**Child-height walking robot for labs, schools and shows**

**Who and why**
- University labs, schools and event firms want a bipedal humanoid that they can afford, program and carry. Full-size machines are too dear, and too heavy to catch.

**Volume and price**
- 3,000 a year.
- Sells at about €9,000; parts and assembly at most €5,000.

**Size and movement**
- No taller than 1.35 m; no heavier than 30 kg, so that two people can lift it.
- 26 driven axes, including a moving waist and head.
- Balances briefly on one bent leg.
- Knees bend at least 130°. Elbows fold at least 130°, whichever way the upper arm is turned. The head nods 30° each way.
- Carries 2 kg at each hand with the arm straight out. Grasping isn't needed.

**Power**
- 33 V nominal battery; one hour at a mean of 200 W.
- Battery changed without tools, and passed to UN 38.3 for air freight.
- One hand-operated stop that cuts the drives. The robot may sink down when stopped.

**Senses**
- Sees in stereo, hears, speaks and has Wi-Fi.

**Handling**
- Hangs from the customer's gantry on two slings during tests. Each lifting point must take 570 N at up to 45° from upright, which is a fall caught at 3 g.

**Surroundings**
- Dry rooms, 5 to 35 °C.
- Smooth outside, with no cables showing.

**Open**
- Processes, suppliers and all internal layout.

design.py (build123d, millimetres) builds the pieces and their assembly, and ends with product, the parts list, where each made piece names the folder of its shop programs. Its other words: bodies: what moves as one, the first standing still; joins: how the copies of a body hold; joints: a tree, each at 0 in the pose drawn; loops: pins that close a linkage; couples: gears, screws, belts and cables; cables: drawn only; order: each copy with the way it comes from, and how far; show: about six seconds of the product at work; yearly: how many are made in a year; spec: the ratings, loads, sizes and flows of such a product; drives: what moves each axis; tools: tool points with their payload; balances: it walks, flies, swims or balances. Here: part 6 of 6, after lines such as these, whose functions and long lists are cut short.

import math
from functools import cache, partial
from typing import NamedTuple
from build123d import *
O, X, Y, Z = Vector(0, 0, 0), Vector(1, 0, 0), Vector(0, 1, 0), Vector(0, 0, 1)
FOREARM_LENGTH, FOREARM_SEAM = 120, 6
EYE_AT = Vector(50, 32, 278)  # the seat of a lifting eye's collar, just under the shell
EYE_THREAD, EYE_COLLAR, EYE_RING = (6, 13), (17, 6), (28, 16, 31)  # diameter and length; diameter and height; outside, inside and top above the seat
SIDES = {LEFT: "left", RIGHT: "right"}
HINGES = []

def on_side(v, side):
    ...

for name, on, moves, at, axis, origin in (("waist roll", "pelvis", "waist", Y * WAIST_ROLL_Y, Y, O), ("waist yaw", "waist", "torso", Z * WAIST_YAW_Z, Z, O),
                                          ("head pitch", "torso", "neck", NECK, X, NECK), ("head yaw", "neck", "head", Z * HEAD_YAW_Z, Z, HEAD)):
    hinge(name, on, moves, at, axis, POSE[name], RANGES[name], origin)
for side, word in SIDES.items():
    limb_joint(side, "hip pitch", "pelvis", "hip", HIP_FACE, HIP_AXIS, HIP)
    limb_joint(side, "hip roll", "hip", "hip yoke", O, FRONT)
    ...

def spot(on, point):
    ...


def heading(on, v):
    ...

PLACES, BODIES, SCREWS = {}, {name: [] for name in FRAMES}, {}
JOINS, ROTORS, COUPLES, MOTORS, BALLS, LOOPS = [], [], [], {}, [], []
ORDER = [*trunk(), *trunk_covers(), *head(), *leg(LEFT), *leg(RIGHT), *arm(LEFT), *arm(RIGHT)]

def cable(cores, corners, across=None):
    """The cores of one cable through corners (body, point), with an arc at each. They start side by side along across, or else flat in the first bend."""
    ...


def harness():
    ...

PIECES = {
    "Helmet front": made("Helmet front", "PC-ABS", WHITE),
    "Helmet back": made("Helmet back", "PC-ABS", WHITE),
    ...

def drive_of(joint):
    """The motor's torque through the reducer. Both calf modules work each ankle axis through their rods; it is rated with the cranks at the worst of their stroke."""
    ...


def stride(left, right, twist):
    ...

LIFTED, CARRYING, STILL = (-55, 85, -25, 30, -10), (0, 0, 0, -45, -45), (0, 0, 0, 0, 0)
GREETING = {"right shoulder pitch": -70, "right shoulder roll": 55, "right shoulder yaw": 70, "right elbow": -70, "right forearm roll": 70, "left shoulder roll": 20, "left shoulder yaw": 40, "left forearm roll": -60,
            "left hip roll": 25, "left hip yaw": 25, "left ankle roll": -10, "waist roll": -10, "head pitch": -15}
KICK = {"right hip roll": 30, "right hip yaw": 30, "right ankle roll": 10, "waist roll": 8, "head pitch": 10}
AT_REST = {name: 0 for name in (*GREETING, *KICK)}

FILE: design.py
product = {
    "name": "Bipedal humanoid robot, 26 axes",
    "yearly": 3000,
    "balances": True,
    "pieces": PIECES,
    "bodies": BODIES,
    "joins": JOINS,
    "joints": [*({"name": name, "type": "hinge", "on": on, "moves": moves, "at": spot(on, at), "axis": heading(on, axis), **({"range": limits} if limits else {})} for name, on, moves, at, axis, limits in HINGES), *BALLS, *ROTORS],
    "loops": LOOPS,
    "couples": COUPLES,
    "drives": [drive_of(name) for name, *_, limits in HINGES if limits],
    "tools": [{"on": f"{word.capitalize()} fist front-1", "at": spot(f"{word} forearm", Z * (-FOREARM_LENGTH - 50)), "payload_kg": 2} for word in SIDES.values()],
    # Rails: the battery gives 33 V (27 to 38), 6 A mean and 60 A for two seconds, through its own 40 A fuse and its power button, to the power board.
    # The stop button's contacts lie in the line by which the computer holds on the soft-starting switch there; once they open, it stays off until it is started afresh.
    # That switch feeds the 33 V motor rail; above 41 V a chopper lets it into the brake resistor,
    # through a 10 A fuse and a thermal fuse on the resistor. The computer watches the chopper, and opens the switch if it stays on for a second.
    # Behind a 2 A fuse a converter gives 12 V 3 A for the computer, which feeds the two fans.
    # Six branches of the motor rail, each with its slow fuse and its RS-485 pair, run from connector to connector:
    # each leg 20 A on 1.5 mm2; each arm, and the waist with the inertial board, 10 A, and the neck 5 A, on 0.75 mm2. Each bears twice that for a peak of two seconds.
    # Each motor plugs into the driver board of its module (13 A rated, 37 A peak), which carries its two angle sensors; there are no brakes.
    # The speaker's lead comes from the computer by way of the power board.
    # One USB lead, 5 V, runs from the computer through both neck axes to the camera, and a second from the camera's hub to the microphones.
    "cables": [core for run in harness() for core in cable(*run)],
    "order": ORDER,
    "show": [{"move": stride(LIFTED, CARRYING, 15), "seconds": 0.9}, {"move": stride(STILL, STILL, 0), "seconds": 0.6},
             {"move": stride(CARRYING, LIFTED, -15), "seconds": 0.9}, {"move": stride(STILL, STILL, 0), "seconds": 0.6},
             {"move": {**GREETING, "head yaw": -35}, "seconds": 1.2}, {"move": {**AT_REST, **KICK, "head yaw": 35}, "seconds": 1.1}, {"move": {**AT_REST, "head yaw": 0}, "seconds": 0.7}],
    # Each lifting eye must bear a fall caught at 3 g, on two slings up to 45 degrees from upright.
    "spec": {"grams": 25000, "size": [None, None, 1210], "volts": 33, "watts": 200, "run_hours": 1,
             "loads": [{"on": f"Lifting eye-{k + 1}", "newtons": 570, "way": heading("torso", (Z - X * side).normalized()), "at": spot("torso", on_side(EYE_AT, side) + Z * EYE_RING[2])} for k, side in enumerate(SIDES)]},
}
